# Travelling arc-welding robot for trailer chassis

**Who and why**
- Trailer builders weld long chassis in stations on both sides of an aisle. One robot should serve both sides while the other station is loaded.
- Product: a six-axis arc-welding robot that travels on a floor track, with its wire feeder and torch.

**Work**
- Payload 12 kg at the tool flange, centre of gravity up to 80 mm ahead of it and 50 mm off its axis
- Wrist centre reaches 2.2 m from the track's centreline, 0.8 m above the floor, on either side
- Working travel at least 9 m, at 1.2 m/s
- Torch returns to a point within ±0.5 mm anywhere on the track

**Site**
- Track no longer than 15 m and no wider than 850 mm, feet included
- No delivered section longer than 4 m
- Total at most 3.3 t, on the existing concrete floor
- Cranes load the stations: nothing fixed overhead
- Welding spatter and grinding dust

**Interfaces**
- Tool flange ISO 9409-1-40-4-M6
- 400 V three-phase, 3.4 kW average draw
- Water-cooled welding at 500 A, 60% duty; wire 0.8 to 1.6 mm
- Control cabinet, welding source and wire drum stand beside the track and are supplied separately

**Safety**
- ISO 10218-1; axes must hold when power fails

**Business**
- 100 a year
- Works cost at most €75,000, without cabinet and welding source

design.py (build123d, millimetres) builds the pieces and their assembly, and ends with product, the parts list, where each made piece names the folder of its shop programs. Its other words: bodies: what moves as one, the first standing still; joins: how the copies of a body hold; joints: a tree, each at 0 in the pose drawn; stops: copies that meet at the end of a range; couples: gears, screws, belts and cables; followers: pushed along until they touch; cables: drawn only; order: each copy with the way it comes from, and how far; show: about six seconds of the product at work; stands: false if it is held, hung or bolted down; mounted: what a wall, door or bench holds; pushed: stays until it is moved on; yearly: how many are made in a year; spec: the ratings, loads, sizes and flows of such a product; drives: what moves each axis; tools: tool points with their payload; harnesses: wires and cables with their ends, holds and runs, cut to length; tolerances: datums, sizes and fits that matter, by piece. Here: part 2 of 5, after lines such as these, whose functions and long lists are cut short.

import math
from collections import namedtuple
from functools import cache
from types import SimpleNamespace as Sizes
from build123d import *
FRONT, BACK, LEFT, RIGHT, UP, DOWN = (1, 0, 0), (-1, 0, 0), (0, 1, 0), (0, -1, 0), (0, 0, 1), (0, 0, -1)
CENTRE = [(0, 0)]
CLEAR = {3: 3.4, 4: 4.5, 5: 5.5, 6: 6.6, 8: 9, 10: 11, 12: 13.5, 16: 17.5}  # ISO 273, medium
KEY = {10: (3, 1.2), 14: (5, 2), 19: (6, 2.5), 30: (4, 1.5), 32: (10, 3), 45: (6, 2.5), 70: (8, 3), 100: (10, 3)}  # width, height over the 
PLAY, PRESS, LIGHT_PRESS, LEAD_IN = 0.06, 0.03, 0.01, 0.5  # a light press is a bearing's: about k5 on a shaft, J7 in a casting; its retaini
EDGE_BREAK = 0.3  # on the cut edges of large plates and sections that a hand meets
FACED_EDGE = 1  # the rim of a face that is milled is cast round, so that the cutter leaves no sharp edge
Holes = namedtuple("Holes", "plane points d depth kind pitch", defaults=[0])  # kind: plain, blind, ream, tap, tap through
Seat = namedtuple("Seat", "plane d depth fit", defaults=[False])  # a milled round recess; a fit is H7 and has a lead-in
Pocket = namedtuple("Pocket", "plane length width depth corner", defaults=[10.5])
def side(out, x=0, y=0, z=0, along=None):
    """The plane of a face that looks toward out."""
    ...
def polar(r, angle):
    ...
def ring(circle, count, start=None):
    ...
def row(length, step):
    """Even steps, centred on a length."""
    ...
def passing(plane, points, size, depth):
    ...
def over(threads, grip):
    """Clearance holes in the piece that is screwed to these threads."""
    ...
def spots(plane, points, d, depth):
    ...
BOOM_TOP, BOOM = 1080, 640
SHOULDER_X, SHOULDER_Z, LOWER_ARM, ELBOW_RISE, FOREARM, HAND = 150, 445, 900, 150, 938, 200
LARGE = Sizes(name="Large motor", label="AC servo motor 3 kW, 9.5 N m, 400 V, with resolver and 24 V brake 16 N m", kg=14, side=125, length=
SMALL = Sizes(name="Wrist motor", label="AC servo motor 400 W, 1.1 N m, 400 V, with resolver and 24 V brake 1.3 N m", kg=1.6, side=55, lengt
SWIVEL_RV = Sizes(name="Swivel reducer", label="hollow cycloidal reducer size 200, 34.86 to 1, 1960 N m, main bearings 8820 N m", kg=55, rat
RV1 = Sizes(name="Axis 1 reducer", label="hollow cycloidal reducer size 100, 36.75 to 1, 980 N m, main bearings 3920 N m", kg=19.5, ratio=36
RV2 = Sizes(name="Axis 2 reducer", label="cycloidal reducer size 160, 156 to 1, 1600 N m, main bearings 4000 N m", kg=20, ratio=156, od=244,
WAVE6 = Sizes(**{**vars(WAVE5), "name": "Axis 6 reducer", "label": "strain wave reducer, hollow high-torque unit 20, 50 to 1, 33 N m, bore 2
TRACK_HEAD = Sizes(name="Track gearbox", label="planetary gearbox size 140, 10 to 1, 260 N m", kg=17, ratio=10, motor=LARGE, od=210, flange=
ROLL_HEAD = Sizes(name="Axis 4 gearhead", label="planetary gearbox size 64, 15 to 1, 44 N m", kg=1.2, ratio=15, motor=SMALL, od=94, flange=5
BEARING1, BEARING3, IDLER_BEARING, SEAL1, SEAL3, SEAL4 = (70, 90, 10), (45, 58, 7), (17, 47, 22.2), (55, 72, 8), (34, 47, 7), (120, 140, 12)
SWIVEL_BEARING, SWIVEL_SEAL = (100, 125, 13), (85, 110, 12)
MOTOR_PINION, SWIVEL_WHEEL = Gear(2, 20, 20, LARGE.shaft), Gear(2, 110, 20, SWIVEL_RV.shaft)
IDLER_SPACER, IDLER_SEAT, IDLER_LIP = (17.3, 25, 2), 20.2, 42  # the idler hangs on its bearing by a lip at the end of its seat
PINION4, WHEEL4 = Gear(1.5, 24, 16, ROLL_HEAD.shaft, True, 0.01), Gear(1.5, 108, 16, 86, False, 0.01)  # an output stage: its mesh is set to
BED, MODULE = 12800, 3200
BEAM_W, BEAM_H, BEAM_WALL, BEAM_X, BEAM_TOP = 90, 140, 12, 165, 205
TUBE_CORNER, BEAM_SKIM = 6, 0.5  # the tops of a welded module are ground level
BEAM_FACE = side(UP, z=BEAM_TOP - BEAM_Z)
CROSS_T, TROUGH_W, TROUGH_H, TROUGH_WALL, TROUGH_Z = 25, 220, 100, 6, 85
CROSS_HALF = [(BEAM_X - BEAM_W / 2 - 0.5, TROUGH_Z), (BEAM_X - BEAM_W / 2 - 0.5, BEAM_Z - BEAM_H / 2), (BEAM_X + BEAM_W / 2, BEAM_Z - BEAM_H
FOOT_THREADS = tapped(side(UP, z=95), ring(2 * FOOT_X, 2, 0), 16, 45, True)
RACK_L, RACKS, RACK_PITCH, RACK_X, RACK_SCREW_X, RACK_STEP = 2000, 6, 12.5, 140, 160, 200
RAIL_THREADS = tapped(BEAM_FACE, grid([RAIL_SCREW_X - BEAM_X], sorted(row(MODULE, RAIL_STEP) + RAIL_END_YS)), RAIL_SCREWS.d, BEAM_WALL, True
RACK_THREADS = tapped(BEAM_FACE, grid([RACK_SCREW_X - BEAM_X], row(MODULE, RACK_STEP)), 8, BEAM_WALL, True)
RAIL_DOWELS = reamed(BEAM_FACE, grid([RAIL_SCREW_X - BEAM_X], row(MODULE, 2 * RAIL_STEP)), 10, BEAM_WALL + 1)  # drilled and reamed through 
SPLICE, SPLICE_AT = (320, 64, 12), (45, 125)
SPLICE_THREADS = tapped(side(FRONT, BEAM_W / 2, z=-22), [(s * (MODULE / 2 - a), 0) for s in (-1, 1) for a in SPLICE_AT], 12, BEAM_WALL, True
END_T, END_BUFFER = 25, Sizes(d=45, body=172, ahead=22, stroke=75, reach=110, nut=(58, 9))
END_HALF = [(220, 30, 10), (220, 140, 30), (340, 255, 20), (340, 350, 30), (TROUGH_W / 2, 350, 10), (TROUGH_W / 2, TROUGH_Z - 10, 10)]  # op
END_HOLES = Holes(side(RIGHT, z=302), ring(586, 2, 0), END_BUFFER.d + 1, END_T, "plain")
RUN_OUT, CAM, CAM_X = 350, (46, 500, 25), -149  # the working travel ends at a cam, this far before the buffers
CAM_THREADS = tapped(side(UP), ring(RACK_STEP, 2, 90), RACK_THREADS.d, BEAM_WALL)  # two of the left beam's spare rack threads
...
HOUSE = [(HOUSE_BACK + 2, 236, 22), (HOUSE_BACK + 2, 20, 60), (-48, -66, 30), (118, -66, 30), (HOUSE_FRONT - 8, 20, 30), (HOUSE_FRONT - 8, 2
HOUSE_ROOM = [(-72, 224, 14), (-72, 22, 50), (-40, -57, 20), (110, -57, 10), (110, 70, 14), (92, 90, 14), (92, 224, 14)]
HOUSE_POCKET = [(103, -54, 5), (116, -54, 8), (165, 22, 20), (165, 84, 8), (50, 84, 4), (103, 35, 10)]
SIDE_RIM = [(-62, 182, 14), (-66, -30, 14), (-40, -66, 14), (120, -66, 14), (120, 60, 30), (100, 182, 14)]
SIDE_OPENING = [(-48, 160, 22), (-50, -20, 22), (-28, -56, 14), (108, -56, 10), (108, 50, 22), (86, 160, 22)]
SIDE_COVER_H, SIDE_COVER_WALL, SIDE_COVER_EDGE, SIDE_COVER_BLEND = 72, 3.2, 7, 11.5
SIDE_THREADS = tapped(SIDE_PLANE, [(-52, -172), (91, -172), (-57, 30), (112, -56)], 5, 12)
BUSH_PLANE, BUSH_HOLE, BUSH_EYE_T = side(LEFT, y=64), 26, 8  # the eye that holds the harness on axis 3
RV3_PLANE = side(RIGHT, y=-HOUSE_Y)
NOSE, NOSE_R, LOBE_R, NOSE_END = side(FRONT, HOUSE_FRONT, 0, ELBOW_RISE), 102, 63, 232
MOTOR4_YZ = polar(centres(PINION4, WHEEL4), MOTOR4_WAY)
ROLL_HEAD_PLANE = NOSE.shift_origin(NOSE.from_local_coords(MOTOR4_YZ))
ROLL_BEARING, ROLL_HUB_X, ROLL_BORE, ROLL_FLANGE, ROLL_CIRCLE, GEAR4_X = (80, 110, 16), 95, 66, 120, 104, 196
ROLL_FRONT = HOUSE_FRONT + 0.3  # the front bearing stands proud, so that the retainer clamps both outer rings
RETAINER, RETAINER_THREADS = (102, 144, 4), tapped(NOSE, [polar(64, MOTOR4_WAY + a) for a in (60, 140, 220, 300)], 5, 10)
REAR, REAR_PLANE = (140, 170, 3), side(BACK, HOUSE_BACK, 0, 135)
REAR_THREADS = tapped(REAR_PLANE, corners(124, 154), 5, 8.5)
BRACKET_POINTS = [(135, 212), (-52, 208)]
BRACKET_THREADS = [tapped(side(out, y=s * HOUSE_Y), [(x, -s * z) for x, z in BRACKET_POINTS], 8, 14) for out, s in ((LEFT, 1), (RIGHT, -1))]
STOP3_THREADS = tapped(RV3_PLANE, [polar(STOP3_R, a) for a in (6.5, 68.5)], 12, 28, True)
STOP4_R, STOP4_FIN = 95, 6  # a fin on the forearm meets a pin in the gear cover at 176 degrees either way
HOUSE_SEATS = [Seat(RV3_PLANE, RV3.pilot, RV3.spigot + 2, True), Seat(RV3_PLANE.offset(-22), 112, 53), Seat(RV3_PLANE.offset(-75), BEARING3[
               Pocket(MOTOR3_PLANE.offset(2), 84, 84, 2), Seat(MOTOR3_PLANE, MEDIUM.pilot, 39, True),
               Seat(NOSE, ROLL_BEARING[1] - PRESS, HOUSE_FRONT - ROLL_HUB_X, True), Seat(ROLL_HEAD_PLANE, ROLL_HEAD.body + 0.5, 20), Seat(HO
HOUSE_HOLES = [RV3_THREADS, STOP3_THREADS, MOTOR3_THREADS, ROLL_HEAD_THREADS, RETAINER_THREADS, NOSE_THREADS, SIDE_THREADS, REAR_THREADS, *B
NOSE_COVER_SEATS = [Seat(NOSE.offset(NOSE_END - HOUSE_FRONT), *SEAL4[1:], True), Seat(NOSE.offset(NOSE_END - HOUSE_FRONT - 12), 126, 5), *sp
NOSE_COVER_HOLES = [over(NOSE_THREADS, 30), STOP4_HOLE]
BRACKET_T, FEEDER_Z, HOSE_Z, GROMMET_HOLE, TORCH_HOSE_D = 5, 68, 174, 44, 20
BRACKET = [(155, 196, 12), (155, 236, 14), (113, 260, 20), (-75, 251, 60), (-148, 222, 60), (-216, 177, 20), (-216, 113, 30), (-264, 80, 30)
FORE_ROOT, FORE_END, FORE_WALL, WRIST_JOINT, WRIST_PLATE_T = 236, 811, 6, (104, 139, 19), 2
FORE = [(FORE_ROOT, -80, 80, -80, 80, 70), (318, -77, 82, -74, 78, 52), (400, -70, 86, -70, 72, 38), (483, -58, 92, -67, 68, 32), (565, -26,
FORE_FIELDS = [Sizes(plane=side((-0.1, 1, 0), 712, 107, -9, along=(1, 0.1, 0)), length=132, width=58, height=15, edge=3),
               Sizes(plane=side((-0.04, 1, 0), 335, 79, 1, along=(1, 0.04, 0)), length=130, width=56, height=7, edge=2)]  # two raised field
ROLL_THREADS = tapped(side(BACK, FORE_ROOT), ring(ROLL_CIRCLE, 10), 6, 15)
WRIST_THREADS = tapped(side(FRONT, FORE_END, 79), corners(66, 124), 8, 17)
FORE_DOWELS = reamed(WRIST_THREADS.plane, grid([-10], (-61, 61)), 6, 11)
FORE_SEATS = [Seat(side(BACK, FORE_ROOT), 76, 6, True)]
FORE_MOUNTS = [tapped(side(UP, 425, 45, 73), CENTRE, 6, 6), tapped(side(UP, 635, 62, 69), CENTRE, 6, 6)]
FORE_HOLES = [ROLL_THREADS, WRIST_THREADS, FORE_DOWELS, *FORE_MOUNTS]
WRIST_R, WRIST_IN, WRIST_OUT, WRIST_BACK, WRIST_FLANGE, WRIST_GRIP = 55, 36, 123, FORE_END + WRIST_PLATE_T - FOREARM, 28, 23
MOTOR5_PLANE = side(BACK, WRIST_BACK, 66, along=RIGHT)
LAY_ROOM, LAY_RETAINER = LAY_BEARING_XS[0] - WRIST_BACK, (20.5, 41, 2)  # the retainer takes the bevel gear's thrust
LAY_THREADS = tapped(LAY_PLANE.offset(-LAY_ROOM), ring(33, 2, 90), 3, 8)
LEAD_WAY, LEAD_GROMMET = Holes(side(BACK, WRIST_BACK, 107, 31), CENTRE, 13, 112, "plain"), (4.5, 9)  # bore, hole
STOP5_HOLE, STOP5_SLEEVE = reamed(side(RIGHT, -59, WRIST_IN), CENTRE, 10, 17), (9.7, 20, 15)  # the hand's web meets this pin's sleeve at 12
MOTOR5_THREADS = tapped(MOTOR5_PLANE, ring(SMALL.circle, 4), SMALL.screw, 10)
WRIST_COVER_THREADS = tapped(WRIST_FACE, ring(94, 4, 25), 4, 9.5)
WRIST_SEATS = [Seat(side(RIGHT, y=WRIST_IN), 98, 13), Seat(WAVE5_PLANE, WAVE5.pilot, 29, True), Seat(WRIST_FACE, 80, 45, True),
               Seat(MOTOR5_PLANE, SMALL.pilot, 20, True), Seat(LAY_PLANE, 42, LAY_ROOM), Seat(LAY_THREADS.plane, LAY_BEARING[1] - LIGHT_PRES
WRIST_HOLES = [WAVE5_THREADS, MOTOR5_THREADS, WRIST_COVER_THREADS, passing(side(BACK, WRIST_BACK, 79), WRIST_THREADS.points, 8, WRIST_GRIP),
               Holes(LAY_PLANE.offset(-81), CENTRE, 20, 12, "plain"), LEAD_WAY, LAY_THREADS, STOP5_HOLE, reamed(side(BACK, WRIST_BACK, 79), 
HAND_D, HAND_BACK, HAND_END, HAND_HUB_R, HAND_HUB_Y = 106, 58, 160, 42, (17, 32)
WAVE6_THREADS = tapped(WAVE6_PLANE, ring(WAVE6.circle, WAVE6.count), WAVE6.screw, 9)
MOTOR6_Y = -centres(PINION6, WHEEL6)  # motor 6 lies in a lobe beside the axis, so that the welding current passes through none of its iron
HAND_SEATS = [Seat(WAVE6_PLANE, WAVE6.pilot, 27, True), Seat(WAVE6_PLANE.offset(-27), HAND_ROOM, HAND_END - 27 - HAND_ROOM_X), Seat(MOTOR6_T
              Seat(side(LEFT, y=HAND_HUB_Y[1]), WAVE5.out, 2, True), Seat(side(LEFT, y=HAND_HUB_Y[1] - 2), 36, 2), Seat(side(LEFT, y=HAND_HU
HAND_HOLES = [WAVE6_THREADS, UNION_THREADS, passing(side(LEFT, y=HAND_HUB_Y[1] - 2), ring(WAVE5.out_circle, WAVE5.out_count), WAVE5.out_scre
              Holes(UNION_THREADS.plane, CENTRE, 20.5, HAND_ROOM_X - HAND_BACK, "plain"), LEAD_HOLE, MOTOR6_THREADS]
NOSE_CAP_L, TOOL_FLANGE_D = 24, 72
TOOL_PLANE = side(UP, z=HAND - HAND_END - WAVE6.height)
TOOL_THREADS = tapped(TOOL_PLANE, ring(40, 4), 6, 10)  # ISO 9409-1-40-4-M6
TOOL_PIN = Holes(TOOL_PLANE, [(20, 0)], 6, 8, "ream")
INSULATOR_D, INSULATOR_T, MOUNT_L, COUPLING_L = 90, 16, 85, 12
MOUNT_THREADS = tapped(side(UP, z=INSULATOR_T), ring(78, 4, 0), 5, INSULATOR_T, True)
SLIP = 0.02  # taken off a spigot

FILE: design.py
HUB_RING = [(HUB_RING_OD - 2, 0), (HUB_RING_OD, 1), (HUB_RING_OD, HUB_RING_T - 1), (HUB_RING_OD - 2, HUB_RING_T), (87, HUB_RING_T), (86, HUB_RING_T - LEAD_IN), (86, 0)]
HUB_RING_SEAT = Seat(side(DOWN), SWIVEL_RV.out, HUB_SPIGOT, True)
HUB_RING_HOLES = passing(side(UP, z=HUB_RING_T), ring(SWIVEL_RV.out_circle, SWIVEL_RV.out_count), SWIVEL_RV.out_screw, HUB_RING_T - HUB_SPIGOT)
# Only the idler pin's head is pressed, into the frame, until its shoulder meets the spacers; the shank slides (g5) through the bearing's standing ring
IDLER_SHANK, IDLER_SHOULDER = IDLER_BEARING[0] - 0.01, IDLER_FLOOR - IDLER_PIN_Z + 2 * IDLER_SPACER[2] + IDLER_BEARING[2]
IDLER_PIN = [(IDLER_BEARING[0] - 2, 0), (IDLER_SHANK, 1), (IDLER_SHANK, IDLER_SHOULDER), (IDLER_HEAD - 0.6, IDLER_SHOULDER), (IDLER_HEAD + PRESS, IDLER_SHOULDER + 1), (IDLER_HEAD + PRESS, 64), (IDLER_HEAD - 1, 65), (0, 65), (0, 0)]
STOP_PIN = [(STOP_SHANK - 1, -STOP_SHANK_L), (STOP_SHANK + PRESS, 2 - STOP_SHANK_L), (STOP_SHANK + PRESS, 0), (STOP_PIN_D, 0), (STOP_PIN_D, STOP_PIN_L - 2), (STOP_PIN_D - 4, STOP_PIN_L), (0, STOP_PIN_L), (0, -STOP_SHANK_L)]
ROLL_END, ROLL_NUT = 78, (80, 98, 15)  # slim lock nut, M80 x 2
ROLL_SHAFT = [(77, ROLL_END), (80, ROLL_END + 1.5), (80, 91), (76, 91), (76, 96), (79, 96), (80 + LIGHT_PRESS, 96 + LEAD_IN), (80 + LIGHT_PRESS, ROLL_FRONT), (85, ROLL_FRONT), (86 - SLIP, ROLL_FRONT + LEAD_IN), (86 - SLIP, GEAR4_X + WHEEL4.width), (ROLL_FLANGE - 2, GEAR4_X + WHEEL4.width), (ROLL_FLANGE, GEAR4_X + WHEEL4.width + 2),
              (ROLL_FLANGE, FORE_ROOT - 2), (ROLL_FLANGE - 2, FORE_ROOT), (76 - PLAY, FORE_ROOT), (76 - PLAY, FORE_ROOT + 4.5), (75, FORE_ROOT + 5), (ROLL_BORE + 2, FORE_ROOT + 5), (ROLL_BORE, FORE_ROOT + 4), (ROLL_BORE, ROLL_END + 2), (ROLL_BORE + 4, ROLL_END)]
ROLL_SHAFT_HOLES = passing(side(UP, z=FORE_ROOT), ROLL_THREADS.points, 6, FORE_ROOT - GEAR4_X - WHEEL4.width)
WHEEL4_SEATS, WHEEL4_HOLES = spots(side(DOWN), ROLL_THREADS.points, 11, 7), passing(side(DOWN), ROLL_THREADS.points, 6, WHEEL4.width)
SPACER_L = round(ROLL_FRONT - ROLL_HUB_X - 2 * ROLL_BEARING[2], 1)
BEARING_SPACER = [(109, 0), (109.9, 1), (109.9, SPACER_L - 1), (109, SPACER_L), (100, SPACER_L), (100, 0)]
LAY_SHAFT = [(9, -122), (10, -121.5), (10, -109), (11.4, -109), (12 + LIGHT_PRESS, -108.5), (12 + LIGHT_PRESS, -95), (15, -95), (15, -50), (12 + LIGHT_PRESS, -50), (12 + LIGHT_PRESS, -35.5), (11.4, -35), (10, -35), (10, -17.5), (9, -17), (0, -17), (0, -122)]
LAY_KEY, LAY_KEY_ZS, LAY_KEY_FLOOR = (10, 3, 3), (-115.5, -27), 3.2  # DIN 6885 A 3 x 3 x 10
WRIST_COVER = [(79, -2), (80 - SLIP, -1.5), (80 - SLIP, 0), (108, 0), (108, 5), (102, 8), (66, 8), (62, 11), (32, 11), (30, 13), (0, 13), (0, 4), (74, 4), (74, -2)]
WRIST_COVER_SEATS, WRIST_COVER_HOLES = spots(side(UP, z=8), WRIST_COVER_THREADS.points, 8, 4), passing(side(UP, z=8), WRIST_COVER_THREADS.points, 4, 8)
HAND_CAP = [(HAND_D - 1, 1), (HAND_D, 1.5), (HAND_D, 12), (94, NOSE_CAP_L + WAVE6.flange), (75, NOSE_CAP_L + WAVE6.flange), (75, WAVE6.flange), (95.2, WAVE6.flange), (95.2, 1)]
HAND_CAP_SEATS, HAND_CAP_HOLES = spots(side(UP, z=32), WAVE6_THREADS.points, 6.5, 19), passing(side(UP, z=13), WAVE6_THREADS.points, 3, 5)
TOOL_Z = TOOL_PLANE.origin.Z
TOOL_FLANGE = [(TOOL_FLANGE_D - 1, -2), (TOOL_FLANGE_D, -1.5), (TOOL_FLANGE_D, 14), (TOOL_FLANGE_D - 2, 15), (50, 15), (50, TOOL_Z - LEAD_IN), (49, TOOL_Z), (26, TOOL_Z), (25, TOOL_Z - LEAD_IN), (25, 0), (WAVE6.out, 0), (WAVE6.out, -1.5), (WAVE6.out + 1, -2)]
TOOL_SCREWS = ring(WAVE6.out_circle, WAVE6.out_count)
TOOL_FLANGE_SEATS, TOOL_FLANGE_HOLES = spots(TOOL_PLANE, TOOL_SCREWS, 8, 12), [TOOL_THREADS, TOOL_PIN, passing(TOOL_PLANE.offset(-12), TOOL_SCREWS, WAVE6.out_screw, TOOL_Z - 12)]
INSULATOR = [(24, -5), (24.95, -4.5), (24.95, 0), (INSULATOR_D - 2, 0), (INSULATOR_D, 1), (INSULATOR_D, INSULATOR_T - 1), (INSULATOR_D - 2, INSULATOR_T), (21, INSULATOR_T), (21, -5)]
INSULATOR_GRIP = 6  # the earthed screw heads stay 2.4 under the torch mount
INSULATOR_SEATS = spots(MOUNT_THREADS.plane, TOOL_THREADS.points, 13, INSULATOR_T - INSULATOR_GRIP)
INSULATOR_HOLES = [MOUNT_THREADS, passing(MOUNT_THREADS.plane, TOOL_THREADS.points, 6, INSULATOR_T), Holes(MOUNT_THREADS.plane, TOOL_PIN.points, 6.2, INSULATOR_T, "plain")]


# ============================================================ modelling steps, used inside BuildPart
BELOW, ABOVE = (Align.CENTER, Align.CENTER, Align.MAX), (Align.CENTER, Align.CENTER, Align.MIN)
CUT = Mode.SUBTRACT


def outline(points):
    """A sketch through corners (x, y) or (x, y, radius)."""
    area = sum(a[0] * b[1] - b[0] * a[1] for a, b in zip(points, [*points[1:], points[0]]))
    with BuildSketch() as sketch:
        Polygon(*[p[:2] for p in (points if area > 0 else points[::-1])], align=None)
        for x, y, radius in [p for p in points if len(p) == 3]:
            fillet(sketch.vertices().sort_by_distance((x, y, 0))[0], radius)
    return sketch.sketch


def hull(circles):
    """A sketch wrapped round circles (x, y, radius), given anticlockwise."""
    touch = []
    for (x0, y0, r0), (x1, y1, r1) in zip(circles, [*circles[1:], circles[0]]):
        way = math.degrees(math.atan2(y1 - y0, x1 - x0) - math.acos((r0 - r1) / math.hypot(x1 - x0, y1 - y0)))
        touch.append((Vector(x0, y0) + Vector(polar(r0, way)), Vector(x1, y1) + Vector(polar(r1, way))))
    with BuildSketch() as sketch:
        with BuildLine():
            for (a, b), (c, _) in zip(touch, [*touch[1:], touch[0]]):
                Line(a, b)
                TangentArc(b, c, tangent=b - a)
        make_face()
    return sketch.sketch


def mirrored(half):
    """A sketch that is symmetric about its y axis."""
    return outline([*half, *[(-p[0], *p[1:]) for p in half[::-1]]])


def oblong(length, width, radius=0, x=0, y=0):
    return outline([(x + u * length / 2, y + v * width / 2, radius)[:3 if radius else 2] for u, v in ((-1, -1), (1, -1), (1, 1), (-1, 1))])


def disc(d, x=0, y=0):
    with BuildSketch() as sketch, Locations((x, y)):
        Circle(d / 2)
    return sketch.sketch


def across(y):
    """A side view's plane (x, z) at y; it extrudes toward -y."""
    return side(RIGHT, y=y)


def pad(plane, sketch, height, mode=Mode.ADD, draft=0, top=0, foot=0):
    """Extrudes a sketch from a plane, with draft and with its far and near edges rounded."""
    with BuildPart() as feature:
        extrude(sketch, abs(height), dir=UP if height > 0 else DOWN, taper=draft)
        for radius, level in ((top, height), (foot, 0)):
            if radius:
                fillet(feature.edges().filter_by_position(Axis.Z, level - 0.01, level + 0.01), radius)
    add(plane * feature.part, mode=mode)


def turn(profile, plane=Plane.XY, mode=Mode.ADD):
    """Revolves corners (diameter, z) or (diameter, z, radius) about the plane's normal."""
    with BuildPart() as feature:
        revolve(Plane.XZ * outline([(p[0] / 2, *p[1:]) for p in profile]), Axis.Z)
    add(plane * feature.part, mode=mode)


def sleeve(bore, od, z0, z1, edge=0):
    """The profile of a ring or, without a bore, of a pin, with its edges broken."""
    if not edge:
        return [(bore, z0), (od, z0), (od, z1), (bore, z1)]
    inside = [(bore + 2 * edge, z1), (bore, z1 - edge), (bore, z0 + edge), (bore + 2 * edge, z0)] if bore else [(0, z1), (0, z0)]
    return [(od - 2 * edge, z0), (od, z0 + edge), (od, z1 - edge), (od - 2 * edge, z1), *inside]


def flow(plane, rows, wall=0, mode=Mode.ADD):
    """Lofts rounded sections (station, u0, u1, v0, v1, corner) along the plane's normal; with a wall, the room inside."""
    sections = [plane.offset(s) * oblong(u1 - u0 - 2 * wall, v1 - v0 - 2 * wall, r - wall, (u0 + u1) / 2, (v0 + v1) / 2) for s, u0, u1, v0, v1, r in rows]
    loft(sections, mode=mode)


def drilling(holes):
    """The drill's diameter and the depth of its full diameter."""
    if holes.kind == "tap":
        return round(holes.d - holes.pitch + 0.01, 1), holes.depth + 3 * holes.pitch
    if holes.kind == "blind":
        return holes.d, holes.depth + 1
    if holes.kind == "tap through":
        return round(holes.d - holes.pitch + 0.01, 1), holes.depth
    if holes.kind == "ream":
        return holes.d - (0.2 if holes.d <= 13 else 0.5), holes.depth + (1 if holes.d <= 8 else 0.02)
    return holes.d, holes.depth


def cutters(f):
    """The solids that a seat, a pocket or a set of holes takes out."""
    with BuildPart() as tool:
        if isinstance(f, Pocket):
            pad(Plane.XY, oblong(f.length, f.width, f.corner), -f.depth)
        elif isinstance(f, Seat):
            turn([(0, 0), (0, -f.depth), (f.d, -f.depth), *([(f.d, -LEAD_IN), (f.d + 2 * LEAD_IN, 0)] if f.fit else [(f.d, 0)])])
        else:
            core, deep = drilling(f)
            point = [(0, -deep - 0.3 * core), (core, -deep), (core, -f.depth)] if deep > f.depth else [(0, -f.depth)]
            turn(list(dict.fromkeys([(0, 0), *point, (f.d, -f.depth), (f.d, 0)])))
    return [f.plane * Pos(*p) * tool.part for p in getattr(f, "points", CENTRE)]


def machine(*features):
    add([tool for f in features for tool in cutters(f)], mode=CUT)


def teeth(gear):
    """The outline of a 20 degree involute wheel, with a tooth on +x."""
    m, count = gear.module, gear.teeth
    pitch, pressure = m * count / 2, math.radians(20)
    base, root, tip = pitch * math.cos(pressure), pitch - 1.25 * m, pitch + m

    def half(r):
        roll = math.acos(min(base / r, 1))
        return math.degrees((math.pi / 2 - gear.thinned) / count + math.tan(pressure) - pressure - math.tan(roll) + roll)

    low = max(base, root)
    with BuildSketch() as sketch:
        with BuildLine():
            edges = []
            for angle in [360 * k / count for k in range(count)]:
                for s in (-1, 1):
                    edges.append(Edge.make_three_point_arc(*[polar(r, angle + s * half(r)) for r in (low, (low + tip) / 2, tip)]))
                    if low > root:
                        edges.append(Edge.make_line(polar(root, angle + s * half(low)), polar(low, angle + s * half(low))))
                edges.append(Edge.make_line(polar(tip, angle - half(tip)), polar(tip, angle + half(tip))))
                edges.append(Edge.make_line(polar(root, angle + half(low)), polar(root, angle + 360 / count - half(low))))
            add(edges)
        make_face()
    return sketch.sketch


def key(shaft, z0, z1, mode=Mode.ADD):
    """A parallel key on +x of a shaft, or the keyway for it in a hub."""
    width, height = KEY[shaft]
    top, inner = shaft / 2 + height + (0.2 if mode == CUT else 0), shaft / 2 - 1.5
    pad(Plane.XY.offset(z0), oblong(top - inner, width - (0 if mode == CUT else 0.02), 0, (top + inner) / 2), z1 - z0, mode)


# ============================================================ track, carriage, pedestal, boom and post
def plate(plane, sketch, thickness, *features, windows=()):
    """A flat piece cut from sheet or plate."""
    with BuildPart() as piece:
        pad(plane, sketch, thickness)
        for window in windows:
            pad(plane, window, thickness, CUT)
        if features:
            machine(*features)
    return piece.part


def break_edges(part, thickness, seams=()):
    """Chamfers the cut edges on both sides of a sheet; those in the planes of seams stay square for welding."""
    def is_open(edge):
        normals = [face.normal_at(edge @ 0.5) for face in part.faces() if edge in face.edges()]
        welded = any(abs(seam.to_local_coords(edge @ 0.5).Z) < 0.01 for seam in seams)
        return abs(normals[0].dot(normals[-1])) < 0.5 and abs(edge.length - thickness) > 0.001 and not welded

    chamfer(part.edges().filter_by(is_open), EDGE_BREAK)


def dressed_plate(plane, sketch, thickness, *features, length=None):
    """A plate with its cut edges broken; with a length, the sketch is the section of a bent sheet."""
    with BuildPart() as piece:
        pad(plane, sketch, length or thickness)
        break_edges(piece.part, thickness)
        machine(*features)
    return piece.part


def box_tube(width, height, wall, length, *features):
    with BuildPart() as tube:
        with BuildSketch(Plane.XZ):
            RectangleRounded(width, height, TUBE_CORNER)
            Rectangle(width - 2 * wall, height - 2 * wall, mode=CUT)
        extrude(amount=length / 2, both=True)
        chamfer(tube.faces().filter_by(Axis.Y).edges(), EDGE_BREAK)
        machine(*features)
    return tube.part


@cache
def make_bed_beam():
    with BuildPart() as beam:
        add(box_tube(BEAM_W, BEAM_H, BEAM_WALL, MODULE, RAIL_THREADS, RAIL_DOWELS, RACK_THREADS, SPLICE_THREADS))
        split(bisect_by=BEAM_FACE, keep=Keep.BOTTOM)
    return beam.part


@cache
def make_cross_member():
    return dressed_plate(across(CROSS_T / 2), mirrored(CROSS_HALF), CROSS_T, FOOT_THREADS)


@cache
def make_chain_trough():
    with BuildPart() as trough:
        with BuildSketch(Plane.YZ):
            Rectangle(TROUGH_W, TROUGH_H, align=(Align.CENTER, Align.MIN))
            with Locations((0, TROUGH_WALL)):
                Rectangle(TROUGH_W - 2 * TROUGH_WALL, TROUGH_H, align=(Align.CENTER, Align.MIN), mode=CUT)
        extrude(amount=MODULE / 2 - 1, both=True)
        chamfer(trough.faces().filter_by(Axis.X).edges(), EDGE_BREAK)
        machine(*TROUGH_THREADS, BED_EARTH)
    return trough.part


@cache
def make_splice_plate():
    return dressed_plate(side(FRONT), oblong(*SPLICE[:2], 8) - [disc(CLEAR[12], s * a) for s in (-1, 1) for a in SPLICE_AT], SPLICE[2])


@cache
def make_end_plate():
    return dressed_plate(across(END_T), mirrored(END_HALF), END_T, END_HOLES)


@cache
def make_limit_cam():
    return dressed_plate(Plane.XY, oblong(*CAM[:2], 5, CAM_X + RACK_SCREW_X), CAM[2], over(CAM_THREADS, CAM[2]))


@cache
def make_carriage_plate():
    spanner_holes = [disc(46, -SIDE_BORE.plane.origin.X, y - SIDE_ROLLER_Y) for y in BLOCK_YS]  # the left side rollers are set from above
    deck = oblong(DECK_W, DECK_REAR - DECK_FRONT, 10, 0, (DECK_FRONT + DECK_REAR) / 2) - [disc(TRACK_HEAD.pilot + 10, DRIVE.origin.X, DRIVE.origin.Y), *spanner_holes]
    return dressed_plate(side(UP, z=DECK_Z - DECK_T), deck, DECK_T, *DECK_HOLES)


@cache
def make_roller_block():
    with BuildPart() as block:
        with Locations((BLOCK_X + BLOCK_W / 2, 0, DECK_Z - DECK_T)):
            Box(BLOCK_W, BLOCK_L, BLOCK_H, align=BELOW)
        machine(ROLLER_POCKET, BLOCK_THREADS, TOP_BORE, LOW_BORE, SIDE_SEAT, *NUT_ROOMS, *WIPER_THREADS)
    return block.part


@cache
def make_riser():
    return box_tube(RISER, RISER, RISER_WALL, RISER_L, RISER_THREADS)


@cache
def make_riser_cap():
    return plate(across(0), oblong(RISER - 4, RISER - 4, TUBE_CORNER), CAP_T)


@cache
def make_drive_plate():
    slots = [hull([(x - 2, y, 7), (x + 2, y, 7)]) for x, y in DRIVE_THREADS.points]  # they set the pinion's mesh
    return dressed_plate(DRIVE, oblong(*DRIVE_PLATE[:2], 12) - slots, DRIVE_PLATE[2], DRIVE_SEAT, GEARBOX_THREADS)


def hood(plane, width, height, lip, length, threads):
    """A bent sheet that stands on two lips."""
    x, t, r = width / 2, HOOD_T, HOOD_BEND
    half = [(x, height, r + t), (x, t, r), (x + lip, t), (x + lip, 0), (x - t, 0, r + t), (x - t, height - t, r)]
    return dressed_plate(plane, mirrored(half), t, over(threads, t)._replace(d=HOOD_HOLE), length=length)


@cache
def make_drive_hood():
    return hood(side(RIGHT, 0, HOOD_REAR, DECK_Z), HOOD_W, HOOD_H, HOOD_LIP, HOOD_REAR - HOOD_FRONT, HOOD_THREADS)


@cache
def make_plug_guard():
    return hood(side(FRONT, GUARD_THREADS.plane.origin.X - GUARD.length / 2), GUARD.width, GUARD.height, GUARD.lip, GUARD.length, GUARD_THREADS)


@cache
def make_pedestal_sole():
    under = side(UP, 0, RISER_MID, SOLE_Z)
    bolts = Holes(under.offset(SOLE_T), [(s * RISER_X, y) for s in (-1, 1) for _, y in RISER_THREADS.points], CLEAR[12] + 1, SOLE_T, "plain")
    return dressed_plate(under, oblong(SOLE_W, RISER_REAR - RISER_FRONT, 6) - oblong(CASE_D + 10, 600, 40), SOLE_T, bolts)


@cache
def make_pedestal_side():
    return dressed_plate(side(FRONT), oblong(COLUMN_REAR - COLUMN_FRONT, COLUMN_Z1 - COLUMN_Z0), COLUMN_WALL)


def end_wall():
    return oblong(COLUMN_W - 2 * COLUMN_WALL, COLUMN_Z1 - COLUMN_Z0, 0, 0, (COLUMN_Z0 + COLUMN_Z1) / 2)


@cache
def make_pedestal_front():
    return plate(across(COLUMN_FRONT + COLUMN_WALL), end_wall(), COLUMN_WALL, DOOR_THREADS, BUNG_HOLES, windows=[oblong(DOOR[0] - 44, DOOR[1] - 16, 20, 0, DOOR_PLANE.origin.Z)])


@cache
def make_pedestal_back():
    return plate(across(COLUMN_REAR), end_wall(), COLUMN_WALL, REAR_DOOR_THREADS, windows=[oblong(REAR_DOOR[0] - 40, REAR_DOOR[1] - 12, 30, 0, REAR_DOOR_PLANE.origin.Z)])


@cache
def make_pedestal_crown():
    return dressed_plate(side(UP, z=COLUMN_Z1), oblong(COLUMN_W, COLUMN_REAR - COLUMN_FRONT, 2, 0, (COLUMN_FRONT + COLUMN_REAR) / 2), CROWN_T,
                         CROWN_FACE, CROWN_SEAT, CROWN_THREADS, CASE_THREADS, *SWIVEL_STOP_SEATS, SWIVEL_SWITCH)


@cache
def make_pedestal_gusset():
    return dressed_plate(across(GUSSET_T / 2), outline(GUSSET), GUSSET_T)

@cache
def swivel_case_casting():
    deep = CASE_FLOOR_Z - CASE_FACE.origin.Z
    with BuildPart() as case:
        pad(CASE_TOP, disc(CASE_D), -CASE_FLANGE, top=1.5)
        pad(CASE_TOP, hull([(x, y, r + CASE_WALL) for x, y, r in CASE_ROOM]), CASE_FLOOR_Z - CASE_WALL - COLUMN_Z1, top=8)
        pad(side(DOWN, z=CASE_FACE.origin.Z, along=LEFT), disc(SWIVEL_BEARING[1] + 25), -deep)  # boss for bearing and seal
        pad(SWIVEL_MOTOR_PLANE, oblong(LARGE.side + 3, LARGE.side + 3, 14), -24, top=3)
        for at in CASE_PLUGS.points:
            pad(CASE_FACE, disc(26, *at), -deep)
        pad(side(UP, z=CASE_FLOOR_Z), hull(CASE_ROOM), SWIVEL_WHEEL.width + 8, CUT, top=3, foot=3)
        pad(CASE_TOP, disc(2 * CASE_ROOM[0][2] + 2), -CASE_FLANGE - 2, CUT)
        pad(SWIVEL_MOTOR_PLANE, disc(48), -deep, CUT)
        pad(CASE_FACE, disc(SWIVEL_SEAL[1] - 6), -deep, CUT)
    return case.part


@cache
def make_swivel_gear_case():
    with BuildPart() as case:
        add(swivel_case_casting())
        machine(*CASE_SEATS, *CASE_HOLES)
    return case.part


def cover(sizes, threads, *features, windows=()):
    """A flat cover that lies on z = 0."""
    return plate(Plane.XY, oblong(*sizes[:2], 8), sizes[2], *features, windows=[*windows, *[disc(CLEAR[threads.d], *p) for p in threads.points]])


def door_plate(sizes, threads, windows=()):
    """A cover too large to tumble."""
    return dressed_plate(Plane.XY, oblong(*sizes[:2], 8) - [*windows, *[disc(CLEAR[threads.d], *p) for p in threads.points]], sizes[2])


@cache
def make_pedestal_door():
    return door_plate(DOOR, DOOR_THREADS, windows=[disc(DOOR_BUNG_HOLES.d, *p) for p in DOOR_BUNG_HOLES.points])


@cache
def make_rear_door():
    return door_plate(REAR_DOOR, REAR_DOOR_THREADS)


def boom_plan(radius):
    return hull([(0, 0, radius), (BOOM, 0, radius)])


@cache
def make_boom_top():
    return dressed_plate(side(UP, z=-BOOM_T), boom_plan(BOOM_R) - disc(230), BOOM_T, *FOOT_PADS, BOOM_DOWELS, FOOT_BOLT_THREADS, POST_THREADS, STAND_THREADS, GUARD_THREADS)


@cache
def make_boom_belly():
    slots = [oblong(70, 10, 4, x) for x in (220, 350)] + [oblong(10, 70, 4, RIB_X + RIB_T / 2, y) for y in row(520, 130)]  # for plug welds to spine and rib
    return dressed_plate(side(UP, z=BELLY_Z - BELLY_T), boom_plan(SKIRT_R - SKIRT_T - WELD_GAP) - [disc(HUB_RING_OD + 2 * WELD_GAP), *slots], BELLY_T)


def skirt(start, end):
    with BuildPart() as band:
        pad(side(UP, z=-ROOT_DEEP), boom_plan(SKIRT_R), ROOT_DEEP - BOOM_T)
        pad(side(UP, z=-ROOT_DEEP), boom_plan(SKIRT_R - SKIRT_T), ROOT_DEEP, CUT)
        pad(across(BOOM_R), outline([(TAPER_FROM, -ROOT_DEEP), (1000, -ROOT_DEEP), (1000, -TIP_DEEP), (TAPER_TO, -TIP_DEEP)]), 2 * BOOM_R, CUT)
        with Locations(((start + end) / 2, 0)):
            Box(end - start, 2 * BOOM_R, ROOT_DEEP, align=BELOW, mode=Mode.INTERSECT)
        break_edges(band.part, SKIRT_T, seams=[side(UP, z=-BOOM_T), side(FRONT, TAPER_FROM)])
    return band.part


@cache
def make_root_skirt():
    return skirt(-BOOM_R, TAPER_FROM)


@cache
def make_tip_skirt():
    return skirt(TAPER_FROM, BOOM + BOOM_R)


@cache
def make_boom_rib():
    return plate(side(FRONT), oblong(2 * (SKIRT_R - SKIRT_T) - WELD_GAP, -BOOM_T - BELLY_Z, 0, 0, (BELLY_Z - BOOM_T) / 2), RIB_T)


@cache
def make_boom_spine():  # from hub to rib; its corner clears the ring's weld
    x = HUB_OD / 2
    return plate(across(RIB_T / 2), outline([(x, -BOOM_T), (x, BELLY_Z + 16), (x + 16, BELLY_Z), (RIB_X, BELLY_Z), (RIB_X, -BOOM_T)]), RIB_T)


@cache
def make_boom_hub():
    with BuildPart() as hub:
        turn(sleeve(HUB_OD - 2 * HUB_WALL, HUB_OD, HUB_Z + HUB_RING_T, -BOOM_T))
    return hub.part


def turned(profile, *features):
    with BuildPart() as piece:
        turn(profile)
        if features:
            machine(*features)
    return piece.part


@cache
def make_hub_ring():
    return turned(HUB_RING, HUB_RING_SEAT, HUB_RING_HOLES)


@cache
def make_hose_post():
    y, t, r = POST_W / 2, POST_T, POST_BEND
    half = [(POST_BACK, y, r + t), (POST_FRONT, y), (POST_FRONT, y - t), (POST_BACK + t, y - t, r)]
    with BuildPart() as post:
        pad(side(UP, z=POST_FOOT_T), outline([*half, *[(p[0], -p[1], *p[2:]) for p in half[::-1]]]), POST_H - POST_FOOT_T)
        pad(across(y), outline([(POST_FRONT, POST_SHOULDER), (POST_FRONT, POST_H), (POST_NECK, POST_H)]), POST_W, CUT)
        break_edges(post.part, t, seams=[side(UP, z=POST_FOOT_T)])
    return post.part


@cache
def make_cleaner_stand():
    t, y = POST_T, STAND_Y
    angle = outline([(y + STAND_FOOT, 0), (y, 0, POST_BEND + t), (y, STAND_H), (y + t, STAND_H), (y + t, t, POST_BEND), (y + STAND_FOOT, t)])
    return dressed_plate(side(FRONT, STAND_X - STAND_W / 2), angle, t, over(STAND_THREADS, t), passing(CLEANER_PLANE, CLEANER_THREADS.points, CLEANER_THREADS.d, t), STAND_CLAMP_THREADS, length=STAND_W)


@cache
def make_post_foot():
    bolts = [disc(CLEAR[10], POST_THREADS.plane.origin.X + x, y) for x, y in POST_THREADS.points]
    return dressed_plate(Plane.XY, oblong(272, 344, 15, -12) - [oblong(80, 200, 35, 5), *bolts], POST_FOOT_T)


@cache
def make_post_web():
    y = POST_W / 2 - POST_T
    half = [(y, POST_FOOT_T), (y, POST_H - 5), (58, POST_H - 5, 6), (58, POST_H + 48, 8)]
    return dressed_plate(side(FRONT, POST_WEB_X - POST_WEB_T), mirrored(half), POST_WEB_T, *HOSE_CLAMP_THREADS, *POST_CLAMP_THREADS, FORK_THREADS)


# ============================================================ the arm's castings
def tie_bridge(plane, length=56, height=20, mode=Mode.ADD):
    """A cast handle along the plane's x that the harness is tied to."""
    x = length / 2
    pad(Plane(plane.origin + plane.y_dir * 4, plane.x_dir, -plane.y_dir), mirrored([(x - 9, height - 8, 3), (x - 9, -3), (x, -3), (x, height, 6)]), 8, mode)


@cache
def base_casting():
    with BuildPart() as base:
        pad(Plane.XY, hull(BASE_PLAN), BASE_TOP, draft=1.5)
        chamfer(base.edges().group_by(Axis.Z)[-1], 20)
        pad(side(FRONT, BAY_X), outline([(-BAY_W / 2, 0), (BAY_W / 2, 0), (BAY_W / 2 - 4, BAY_H, 12), (4 - BAY_W / 2, BAY_H, 12)]), 215)  # connector bay
        turn([(0, BASE_TOP), (420, BASE_TOP, 8), (476, BAY_H + 2), (0, BAY_H + 2)], mode=CUT)  # the stop pin's way round
        pad(Plane.XY, oblong(150, 104, 22, 190), FOOT_H, draft=2, top=3)  # front foot
        for s in (-1, 1):
            pad(across(s * 40 + 8), outline([(110, 20), (246, 20), (196, BASE_TOP - 2, 14), (110, BASE_TOP - 2)]), 16, top=4, foot=4)
            x, y = FOOT_BOLTS[1]
            spoke = Plane((0, 0, 0), (x, s * y, 0), UP)
            pad(spoke, oblong(190, 88, 36, 203), FOOT_H, draft=2, top=3)  # rear foot and its two ribs
            for offset in (-42, 28):
                pad(Plane((0, 0, 0), spoke.x_dir, -spoke.y_dir).offset(offset), outline([(125, 20), (250, 20), (188, BASE_TOP - 8, 14), (125, BASE_TOP - 8)]), 14, top=4, foot=4)
        pad(HATCH_PLANE, oblong(HATCH[0] + 2, HATCH[1] + 2, 9), -16)
        pad(LID_PLANE, oblong(LID[0] + 2, LID[1] + 2, 9), -10)
        pad(Plane.XY.offset(BASE_FLOOR), hull([(x, y, r - BASE_WALL) for x, y, r in BASE_PLAN]), BASE_DECK - BASE_FLOOR, CUT, top=10, foot=6)
        pad(across(90), outline([(BAY_X + 14, BASE_FLOOR, 7), (-70, BASE_FLOOR, 7), (-70, BASE_DECK, 7), (-215, BASE_DECK + 8, 20), (-246, BAY_H - 14, 10), (BAY_X + 14, BAY_H - 14, 7)]), 180, CUT, top=6, foot=6)
        pad(Plane.XY, disc(FLOOR_HOLE), BASE_FLOOR, CUT)
        pad(Plane.XY, disc(RV1.bore - 10), BASE_TOP, CUT)
        pad(PANEL_PLANE, oblong(*PANEL_OPENING), -22, CUT)
        pad(HATCH_PLANE, oblong(*HATCH_OPENING), -34, CUT)
        pad(LID_PLANE, oblong(*LID_OPENING), -24, CUT)
        pad(BASE_EARTH.plane, hull([(0, 0, 9), (24, 0, 9)]), -BASE_EARTH.depth)
        tie_bridge(side(UP, -160, 0, BASE_FLOOR))
        machine(*spots(side(UP, z=FOOT_H + 6), FOOT_BOLTS, 36, FOOT_H + 6 - FOOT_SEAT), Seat(DRAIN_PLUG.plane.offset(20), 20, 20))
        pad(Plane.XY, disc(700) - [disc(64, *p) for p in FOOT_BOLTS], FOOT_RELIEF, CUT)  # it stands on three pads
    return base.part


@cache
def make_base():
    with BuildPart() as base:
        add(base_casting())
        machine(*BASE_SEATS, *BASE_HOLES)
    return base.part


@cache
def frame_casting():
    with BuildPart() as frame:
        turn([(0, FRAME_Z), (2 * FRAME_R, FRAME_Z), (2 * FRAME_R - 6, FRAME_TOP, 46), (0, FRAME_TOP)])  # hub
        flow(Plane.XY, NECK)
        pad(across(DRUM_Y1), disc(2 * FRAME_R, SHOULDER_X, SHOULDER_Z), DRUM_Y1 - DRUM_Y0, top=3, foot=7)  # shoulder drum
        pad(across(-22), outline(EYE), 24, top=5, foot=5)  # lifting eye
        pad(across(-20), disc(32, 24, 526), 30, CUT)
        pad(side(UP, SHOULDER_X, -50, SHOULDER_Z + FRAME_R - 12), oblong(44, 44, 8), 19, top=3)  # calibration pad
        pad(MOTOR1_PLANE, oblong(136, 190, 20, 0, 27), -74, top=14, foot=FACED_EDGE)  # gear case under motor 1
        pad(Plane.XY.offset(GEAR1_Z - 18), hull([(0, 0, 76), (*MOTOR1_XY, 64)]), 58, top=10, foot=6)
        pad(STOP_PIN_SEAT.plane.offset(2), disc(56), -50, foot=5)
        pad(across(-20), disc(68, 56, 316), -92, top=16)  # cable boss
        pad(TRUNK_CLAMP_THREADS.plane, oblong(56, 30, 6), -34)
        pad(across(-80), outline(LUG), 100, top=5)
        pad(across(MOTOR2_PLANE.origin.Y + 3), disc(2 * CUP_R - 8, SHOULDER_X, SHOULDER_Z), -110, CUT, draft=-3, foot=10)  # motor cup
        turn([(0, FRAME_Z), (RV1.pilot - 8, FRAME_Z), (RV1.pilot - 10, GEAR1_Z + 24, 18), (0, GEAR1_Z + 24)], mode=CUT)  # gear room
        pad(Plane.XY.offset(IDLER_FLOOR), hull([(0, 0, 60), (*MOTOR1_XY, 52)]), 28, CUT, top=3, foot=3)
        pad(across(-22), outline(NECK_ROOM), 70, CUT, top=4, foot=4)
        pad(across(-80), oblong(40, 66, 14, 133, 274), 45, CUT)  # the neck's core comes out here
        pad(across(-30), disc(32, 62, 316), -84, CUT, top=10)
        pad(RV2_PLANE.offset(2), disc(RV2.pilot - 6), -RV2.spigot, CUT, draft=2)
        for plane, d in ((MOTOR2_PLANE.offset(5), LARGE.pilot - 6), (MOTOR1_PLANE, 56), (side(UP, z=FRAME_TOP), 66)):
            pad(plane, disc(d), -32, CUT)
        pad(STOP_PIN_SEAT.plane.offset(2), disc(42), 30, CUT, draft=-5)
        for out in (FRONT, BACK):  # flats for the vise
            pad(side(out, (FRAME_R - 2.5) * out[0], 0, FRAME_Z), oblong(70, 72), 10, CUT)
        machine(*[Seat(p.offset(4), 22, 4) for p in HUB_SPOTS])
    return frame.part


@cache
def make_swing_frame():
    with BuildPart() as frame:
        add(frame_casting())
        machine(*FRAME_SEATS, *FRAME_HOLES)
    return frame.part


def arm_outline(wall=0):
    with BuildSketch() as sketch:
        add(outline([(s * (w / 2 - wall), z) for s, w, z in zip((-1, 1, 1, -1), (ARM_WIDTHS[0], *ARM_WIDTHS, ARM_WIDTHS[1]), (0, 0, LOWER_ARM, LOWER_ARM))]))
        for radius, z in zip(ARM_HUBS, (0, LOWER_ARM)):
            with Locations(Location((0, z), -90 if z else 90)):
                Circle(radius - wall)
        fillet(sketch.vertices().filter_by_position(Axis.Y, 10, LOWER_ARM - 10), ARM_BLEND + wall)
    return sketch.sketch


@cache
def arm_skin():
    half, boss = (ARM_IN - ARM_OUT) / 2, ARM_MID - ARM_BOSS
    with BuildPart() as arm:
        pad(across(ARM_MID), arm_outline(), half, draft=ARM_DRAFT, top=34)
        pad(across(ARM_MID), arm_outline(), -half, draft=ARM_DRAFT, top=17)
        for cover in (SHOULDER_COVER, ELBOW_COVER):
            turn([(0, 0), (cover.d + 22, 0), (cover.d + 4.4, boss - 1.5), (cover.d + 1.4, boss), (0, boss)], side(RIGHT, 0, ARM_MID, cover.z))
        pad(across(ARM_IN - 10), oblong(126, 62, 14, -4, 170), -22, draft=5, top=5)  # pad above the shoulder
        pad(across(ARM_IN - 10), oblong(30, 66, 13, 48, 170), -27, draft=3, top=6)
        pad(across(ARM_IN - 2), oblong(*STOP3_LUG[:2], 8, 0, LOWER_ARM - STOP3_R + 2), -2 - STOP3_LUG[2], draft=ARM_DRAFT, top=4)
        for height in (20, -20):
            pad(across(ARM_MID), oblong(16, 64, 3, 77, 300), height, draft=1)  # damper seat
            pad(across(ARM_MID), oblong(2 * ARM_HUBS[0] + 2, 44, 3), height, draft=1)  # flats for the vise
        turn([(0, -14), (RV2.od + 6, -14), (RV2.od + 10, 20), (0, 20)], side(LEFT, y=ARM_IN), CUT)  # clears the reducer's screws
    return arm.part


@cache
def arm_room(prints=0):
    """The core; prints lengthens it through the four openings."""
    half = (ARM_IN - ARM_OUT) / 2 - ARM_WALL
    with BuildPart() as room:
        pad(across(ARM_MID), arm_outline(ARM_WALL), half, draft=ARM_DRAFT, top=23)
        pad(across(ARM_MID), arm_outline(ARM_WALL), -half, draft=ARM_DRAFT, top=7)
        turn([(0, 0), (290, 0), (222, 57, 8), (0, 57)], side(RIGHT, y=ARM_IN), CUT)  # the floors that the reducers bolt to
        turn([(0, 0), (200, 0), (170, 23), (0, 23)], side(RIGHT, 0, ARM_IN, LOWER_ARM), CUT)
        for cover in (SHOULDER_COVER, ELBOW_COVER):
            turn([(0, 0), (cover.opening + 2, 0), (cover.opening, 40), *([(cover.opening - prints / 8, 40 + prints)] if prints else []), (0, 40 + prints)], side(RIGHT, 0, ARM_BOSS + 40, cover.z))
            for x, _ in ring(cover.opening + 46, 2, 0):  # two ribs feed the cover's rim from the hub floor
                pad(across(ARM_IN), oblong(40, FEED_RIB, 6, x, cover.z), ARM_IN - ARM_OUT, CUT)
        for z in WINDOW_ZS:
            pad(across(ARM_IN - 20), oblong(*WINDOW, 22, 0, z), -20 - prints, draft=ARM_DRAFT)
            pad(side(FRONT, -90, ARM_MID - 14, z), oblong(10, 14, 4), 180, CUT)
        pad(side(UP, 0, ARM_MID - 14, WINDOW_ZS[0]), oblong(8, 8, 3), WINDOW_ZS[1] - WINDOW_ZS[0], CUT)  # tie bar behind the windows
    return room.part


@cache
def make_lower_arm():
    with BuildPart() as arm:
        add(arm_skin())
        add(arm_room(), mode=CUT)
        machine(*ARM_SEATS, *ARM_HOLES)
    return arm.part


def nose_outline(wall=0):
    return hull([(0, 0, NOSE_R - wall), (*MOTOR4_YZ, LOBE_R - wall)])


@cache
def house_casting():
    with BuildPart() as house:
        pad(across(HOUSE_Y - 3), outline(HOUSE), 2 * HOUSE_Y - 10, top=20, foot=14)
        pad(RV3_PLANE, disc(184), -70, top=14, foot=FACED_EDGE)  # drum round reducer 3
        pad(NOSE, nose_outline(), -58, top=24)
        pad(across(HOUSE_Y), outline(SIDE_RIM), 24)
        pad(side(FRONT, 158), oblong(74, 100, 12, -44, 20), 22, top=4, foot=4)  # apron under the nose
        pad(across(14), hull([(150, -26, 26), (186, -38, 33)]), 14, top=5, foot=5)  # lifting eye
        pad(across(16), disc(40, 188, -38), 18, CUT)
        pad(REAR_PLANE, oblong(REAR[0] + 2, REAR[1] + 2, 11), -14, foot=FACED_EDGE)
        for threads in BRACKET_THREADS:
            for x, y in threads.points:
                pad(threads.plane, disc(28, x, y), -26)
        for x, z in STOP3_THREADS.points:
            pad(RV3_PLANE, disc(ELBOW_DAMPER[1] + 8, x, z), -26)
        pad(across(HOUSE_Y - 22), outline(HOUSE_ROOM), HOUSE_Y - 21, CUT, foot=5)  # motor room
        pad(across(HOUSE_Y - 24), outline(HOUSE_POCKET), 2 * HOUSE_Y - 44, CUT)
        pad(across(HOUSE_Y), outline(SIDE_OPENING), HOUSE_Y + 1, CUT)
        pad(side(FRONT, -72, 0, ELBOW_RISE + 8), oblong(146, 128, 30), 160, CUT, top=6, foot=6)  # cable room
        pad(REAR_PLANE, oblong(112, 136, 24), -20, CUT)
        pad(NOSE, disc(ROLL_BEARING[1] - 8), -100, CUT)
        turn([(0, 0), (68, 0), (68, -16), (78, -20), (78, -230), (0, -230)], ROLL_HEAD_PLANE, CUT)
        pad(side(BACK, -70, 39, 59), disc(30), 7, CUT, top=3)  # room to pull motor 4's power plug
        pad(BUSH_PLANE, hull([(0, 0, 19), (-62, 8, 10)]) - disc(BUSH_HOLE), -BUSH_EYE_T)
    return house.part


@cache
def make_elbow_housing():
    with BuildPart() as house:
        add(house_casting())
        machine(*HOUSE_SEATS, *HOUSE_HOLES)
    return house.part


@cache
def nose_cover_casting():
    with BuildPart() as cover:
        pad(NOSE, nose_outline(), NOSE_END - HOUSE_FRONT, draft=1.5, top=10)
        pad(NOSE, nose_outline(14), 31, CUT, draft=2, top=3)
    return cover.part


@cache
def make_gear_cover():
    with BuildPart() as cover:
        add(nose_cover_casting())
        machine(*NOSE_COVER_SEATS, *NOSE_COVER_HOLES)
    return cover.part


@cache
def make_motor_cover():
    wall, blend = SIDE_COVER_WALL, SIDE_COVER_BLEND
    with BuildSketch() as lobes:
        add(outline(SIDE_RIM))
        for x, y in SIDE_THREADS.points:  # flutes for the screws
            add(hull([(x, -y, 7), (x + math.copysign(24, x), 24 * (y < -ELBOW_RISE) - y, 20)]), mode=CUT)
        add(hull([(56, 60, 4), (130, 58, 9)]), mode=CUT)  # the waist between its two lobes
        offset(amount=-blend)
        offset(amount=blend)  # in and out again rounds every corner
    with BuildSketch() as room:
        offset(lobes.sketch, -wall)
    with BuildPart() as cover:
        pad(across(HOUSE_Y), lobes.sketch, -SIDE_COVER_H, draft=3, top=SIDE_COVER_EDGE)
        pad(across(HOUSE_Y), disc(500), -wall)  # flange
        fillet(cover.faces().filter_by(Axis.Y).sort_by(Axis.Y)[1].inner_wires().edges(), wall / 2)
        pad(across(HOUSE_Y), outline(SIDE_RIM), -SIDE_COVER_H, Mode.INTERSECT, draft=1)
        pad(across(HOUSE_Y), room.sketch, wall - SIDE_COVER_H, CUT, draft=3, top=SIDE_COVER_EDGE - wall)
        machine(over(SIDE_THREADS, wall))
    return cover.part


@cache
def forearm_casting():
    with BuildPart() as arm:
        flow(Plane.YZ, FORE)
        pad(WRIST_THREADS.plane, oblong(*WRIST_JOINT), -24, top=8)  # wrist flange
        pad(side(UP, 272, 0, 66), oblong(44, 60, 10), 22, top=4)  # calibration pad
        pad(across(STOP4_FIN / 2), outline([(FORE_ROOT, 76), (FORE_ROOT + 44, 76), (FORE_ROOT + 20, STOP4_R + 5, 6), (FORE_ROOT, STOP4_R + 5)]), STOP4_FIN)
        for field in FORE_FIELDS:
            pad(field.plane, oblong(field.length, field.width, 10), field.height, top=field.edge)
        pad(side(DOWN, 605, 62, -50), oblong(56, 40, 10), 17, top=4)
        for holes in FORE_MOUNTS:
            pad(holes.plane, disc(22), -14)
        with BuildPart(mode=CUT):  # the core
            flow(Plane.YZ, FORE, FORE_WALL)
            pad(side(FRONT, FORE_ROOT - 1), disc(200), 25, CUT)
            tie_bridge(side(RIGHT, 560, 96, 0), mode=CUT)
            for field in FORE_FIELDS:  # the wall keeps its thickness behind the raised fields
                pad(field.plane.offset(field.height - FORE_WALL), oblong(field.length - 10, field.width - 10, 5), -10, top=2)
            for holes in FORE_MOUNTS:
                pad(holes.plane, disc(20), -15, CUT)
            for z in (-62, 62):  # ledges for the wrist's screws
                pad(WRIST_THREADS.plane, oblong(110, 26, 0, 0, z), -30, CUT, top=3)
        pad(side(FRONT, FORE_ROOT), disc(ROLL_BORE + 2), 26, CUT)
        pad(across(36), oblong(224, 58, 24, 582), 130, CUT, draft=-2)  # the torch hose comes out here
    return arm.part


@cache
def make_forearm():
    with BuildPart() as arm:
        add(forearm_casting())
        machine(*FORE_SEATS, *FORE_HOLES)
    return arm.part


@cache
def wrist_casting():
    with BuildPart() as wrist:
        pad(across(WRIST_OUT), disc(2 * WRIST_R), WRIST_OUT - WRIST_IN, top=3)
        flow(Plane.YZ, [(WRIST_BACK + 20, 56, 128, -52, 52, 18), (-70, 58, 124, -46, 46, 14), (-15, 58, 121, -45, 45, 12)])
        pad(side(FRONT, WRIST_BACK, 79), oblong(*WRIST_JOINT), WRIST_FLANGE, top=4)
        pad(STOP5_HOLE.plane, hull([(0, 0, 12), (24, 0, 20)]), -30, foot=2)
        machine(*spots(side(FRONT, WRIST_BACK + WRIST_FLANGE, 79), WRIST_THREADS.points, 16, WRIST_FLANGE - WRIST_GRIP))
    return wrist.part


@cache
def make_wrist_housing():
    with BuildPart() as wrist:
        add(wrist_casting())
        machine(*WRIST_SEATS, *WRIST_HOLES)
    return wrist.part


@cache
def hand_casting():
    with BuildPart() as hand:
        turn([(0, HAND_BACK), (HAND_D - 4, HAND_BACK, 12), (HAND_D, HAND_END), (0, HAND_END)], side(FRONT))
        pad(across(HAND_HUB_Y[1]), hull([(0, 0, HAND_HUB_R), (75, 0, 37)]), HAND_HUB_Y[1] - HAND_HUB_Y[0], top=4, foot=2)
        pad(side(FRONT, HAND_BACK, MOTOR6_Y), oblong(76, 82, 28, 6), 85, top=6)  # lobe for motor 6
    return hand.part

@cache
def make_tilt_housing():
    with BuildPart() as hand:
        add(hand_casting())
        machine(*HAND_SEATS, *HAND_HOLES)
    return hand.part


# ============================================================ the arm's covers, brackets and boards
@cache
def make_connector_plate():
    x, y = BRAKE_BOARD_AT
    windows = [oblong(86, 35, 3, *POWER_SOCKET), disc(20.2, *SIGNAL_SOCKET), *[disc(12, x + u, y) for u in BUTTONS]]  # the buttons lie 2 deep in their holes
    return cover(PANEL, PANEL_THREADS, SOCKET_THREADS, SIGNAL_THREADS, BRAKE_BOARD_THREADS, BUTTON_THREADS, windows=windows)


@cache
def make_button_cover():
    return cover(BUTTON_COVER, BUTTON_THREADS)


def foam_frame(sizes, threads, opening):
    """A cover's gasket as it is cut; the cover squeezes it by a third."""
    return cover((*sizes[:2], FOAM), threads, windows=[oblong(*opening)])


@cache
def make_connector_gasket():
    return foam_frame(PANEL, PANEL_THREADS, PANEL_OPENING)


@cache
def make_button_gasket():
    return foam_frame(BUTTON_COVER, BUTTON_THREADS, (108, 14, 5))


@cache
def make_board_gasket():
    return foam_frame(HATCH, HATCH_THREADS, HATCH_OPENING)


@cache
def make_lid_gasket():
    return foam_frame(LID, LID_THREADS, LID_OPENING)


@cache
def make_floor_gasket():
    bore, od, t = FLOOR_GASKET
    return plate(Plane.XY, disc(od), t, windows=[disc(bore)])


@cache
def make_motor_gasket():
    return plate(across(HOUSE_Y + FOAM), outline(SIDE_RIM), FOAM, over(SIDE_THREADS, FOAM), windows=[outline(SIDE_OPENING)])


@cache
def make_board_cover():
    return cover(HATCH, HATCH_THREADS, SMB_THREADS)


@cache
def make_bay_lid():
    return cover(LID, LID_THREADS)


def round_cover(sizes, threads, *windows):
    return plate(Plane.XY, disc(sizes.d), ARM_COVER_T, windows=[*windows, *[disc(CLEAR[threads.d], *p) for p in threads.points]])


@cache
def make_shoulder_cover():
    return round_cover(SHOULDER_COVER, ARM_COVER_THREADS[0], disc(GROMMET_HOLE))


@cache
def make_elbow_cover():
    return round_cover(ELBOW_COVER, ARM_COVER_THREADS[1])


@cache
def make_rear_cover():
    return cover(REAR, REAR_THREADS, windows=[disc(GROMMET_HOLE, 0, REAR_PLANE.origin.Z - HOSE_Z)])


@cache
def make_bearing_retainer():
    bore, od, t = RETAINER
    return plate(Plane.XY, disc(od), t, windows=[disc(bore), disc(ROLL_HEAD.od + 16, *MOTOR4_YZ), *[disc(CLEAR[5], *p) for p in RETAINER_THREADS.points]])


@cache
def make_lay_retainer():
    bore, od, t = LAY_RETAINER
    return plate(Plane.XY, disc(od), t, windows=[disc(bore), *[disc(CLEAR[3], *p) for p in LAY_THREADS.points]])


@cache
def make_wrist_plate():
    """It shuts the greased gear room of axis 5 off from the forearm."""
    joint = WRIST_THREADS.plane
    motor_u, lead_u = (plane.origin.Y - joint.origin.Y for plane in (MOTOR5_PLANE, LEAD_WAY.plane))
    windows = [disc(SMALL.pilot + 0.4, motor_u), *[disc(CLEAR[SMALL.screw], motor_u + u, v) for u, v in MOTOR5_THREADS.points], disc(LEAD_GROMMET[1], lead_u, LEAD_WAY.plane.origin.Z),
               *[disc(CLEAR[WRIST_THREADS.d], *p) for p in WRIST_THREADS.points], *[disc(FORE_DOWELS.d + 0.4, *p) for p in FORE_DOWELS.points]]
    return plate(joint, oblong(*WRIST_JOINT), WRIST_PLATE_T, windows=windows)


@cache
def make_stop_slider():
    end, peg = SLIDER_THREADS.points[1][1] + SLIDER_STROKE, PEG_HOLE.plane.origin.X
    with BuildSketch() as blank:
        add(hull([(SLIDER_X, -end, SLIDER_W / 2), (SLIDER_X, end, SLIDER_W / 2)]))
        add(hull([(SLIDER_X, -24, 14), (peg, 0, 14), (SLIDER_X, 24, 14)]))
    return plate(Plane.XY, blank.sketch, SLIDER_T, PEG_HOLE, windows=[hull([(SLIDER_X, s * (end - 0.2), SHOULDER_D / 2 + 0.2) for s in (-1, 1)])])


@cache
def make_idler_spacer():
    return plate(Plane.XY, disc(IDLER_SPACER[1]), IDLER_SPACER[2], windows=[disc(IDLER_SPACER[0])])


@cache
def make_feeder_cheek():
    return dressed_plate(across(0), outline(BRACKET), BRACKET_T, passing(across(-BRACKET_T), BRACKET_POINTS, 8, BRACKET_T))
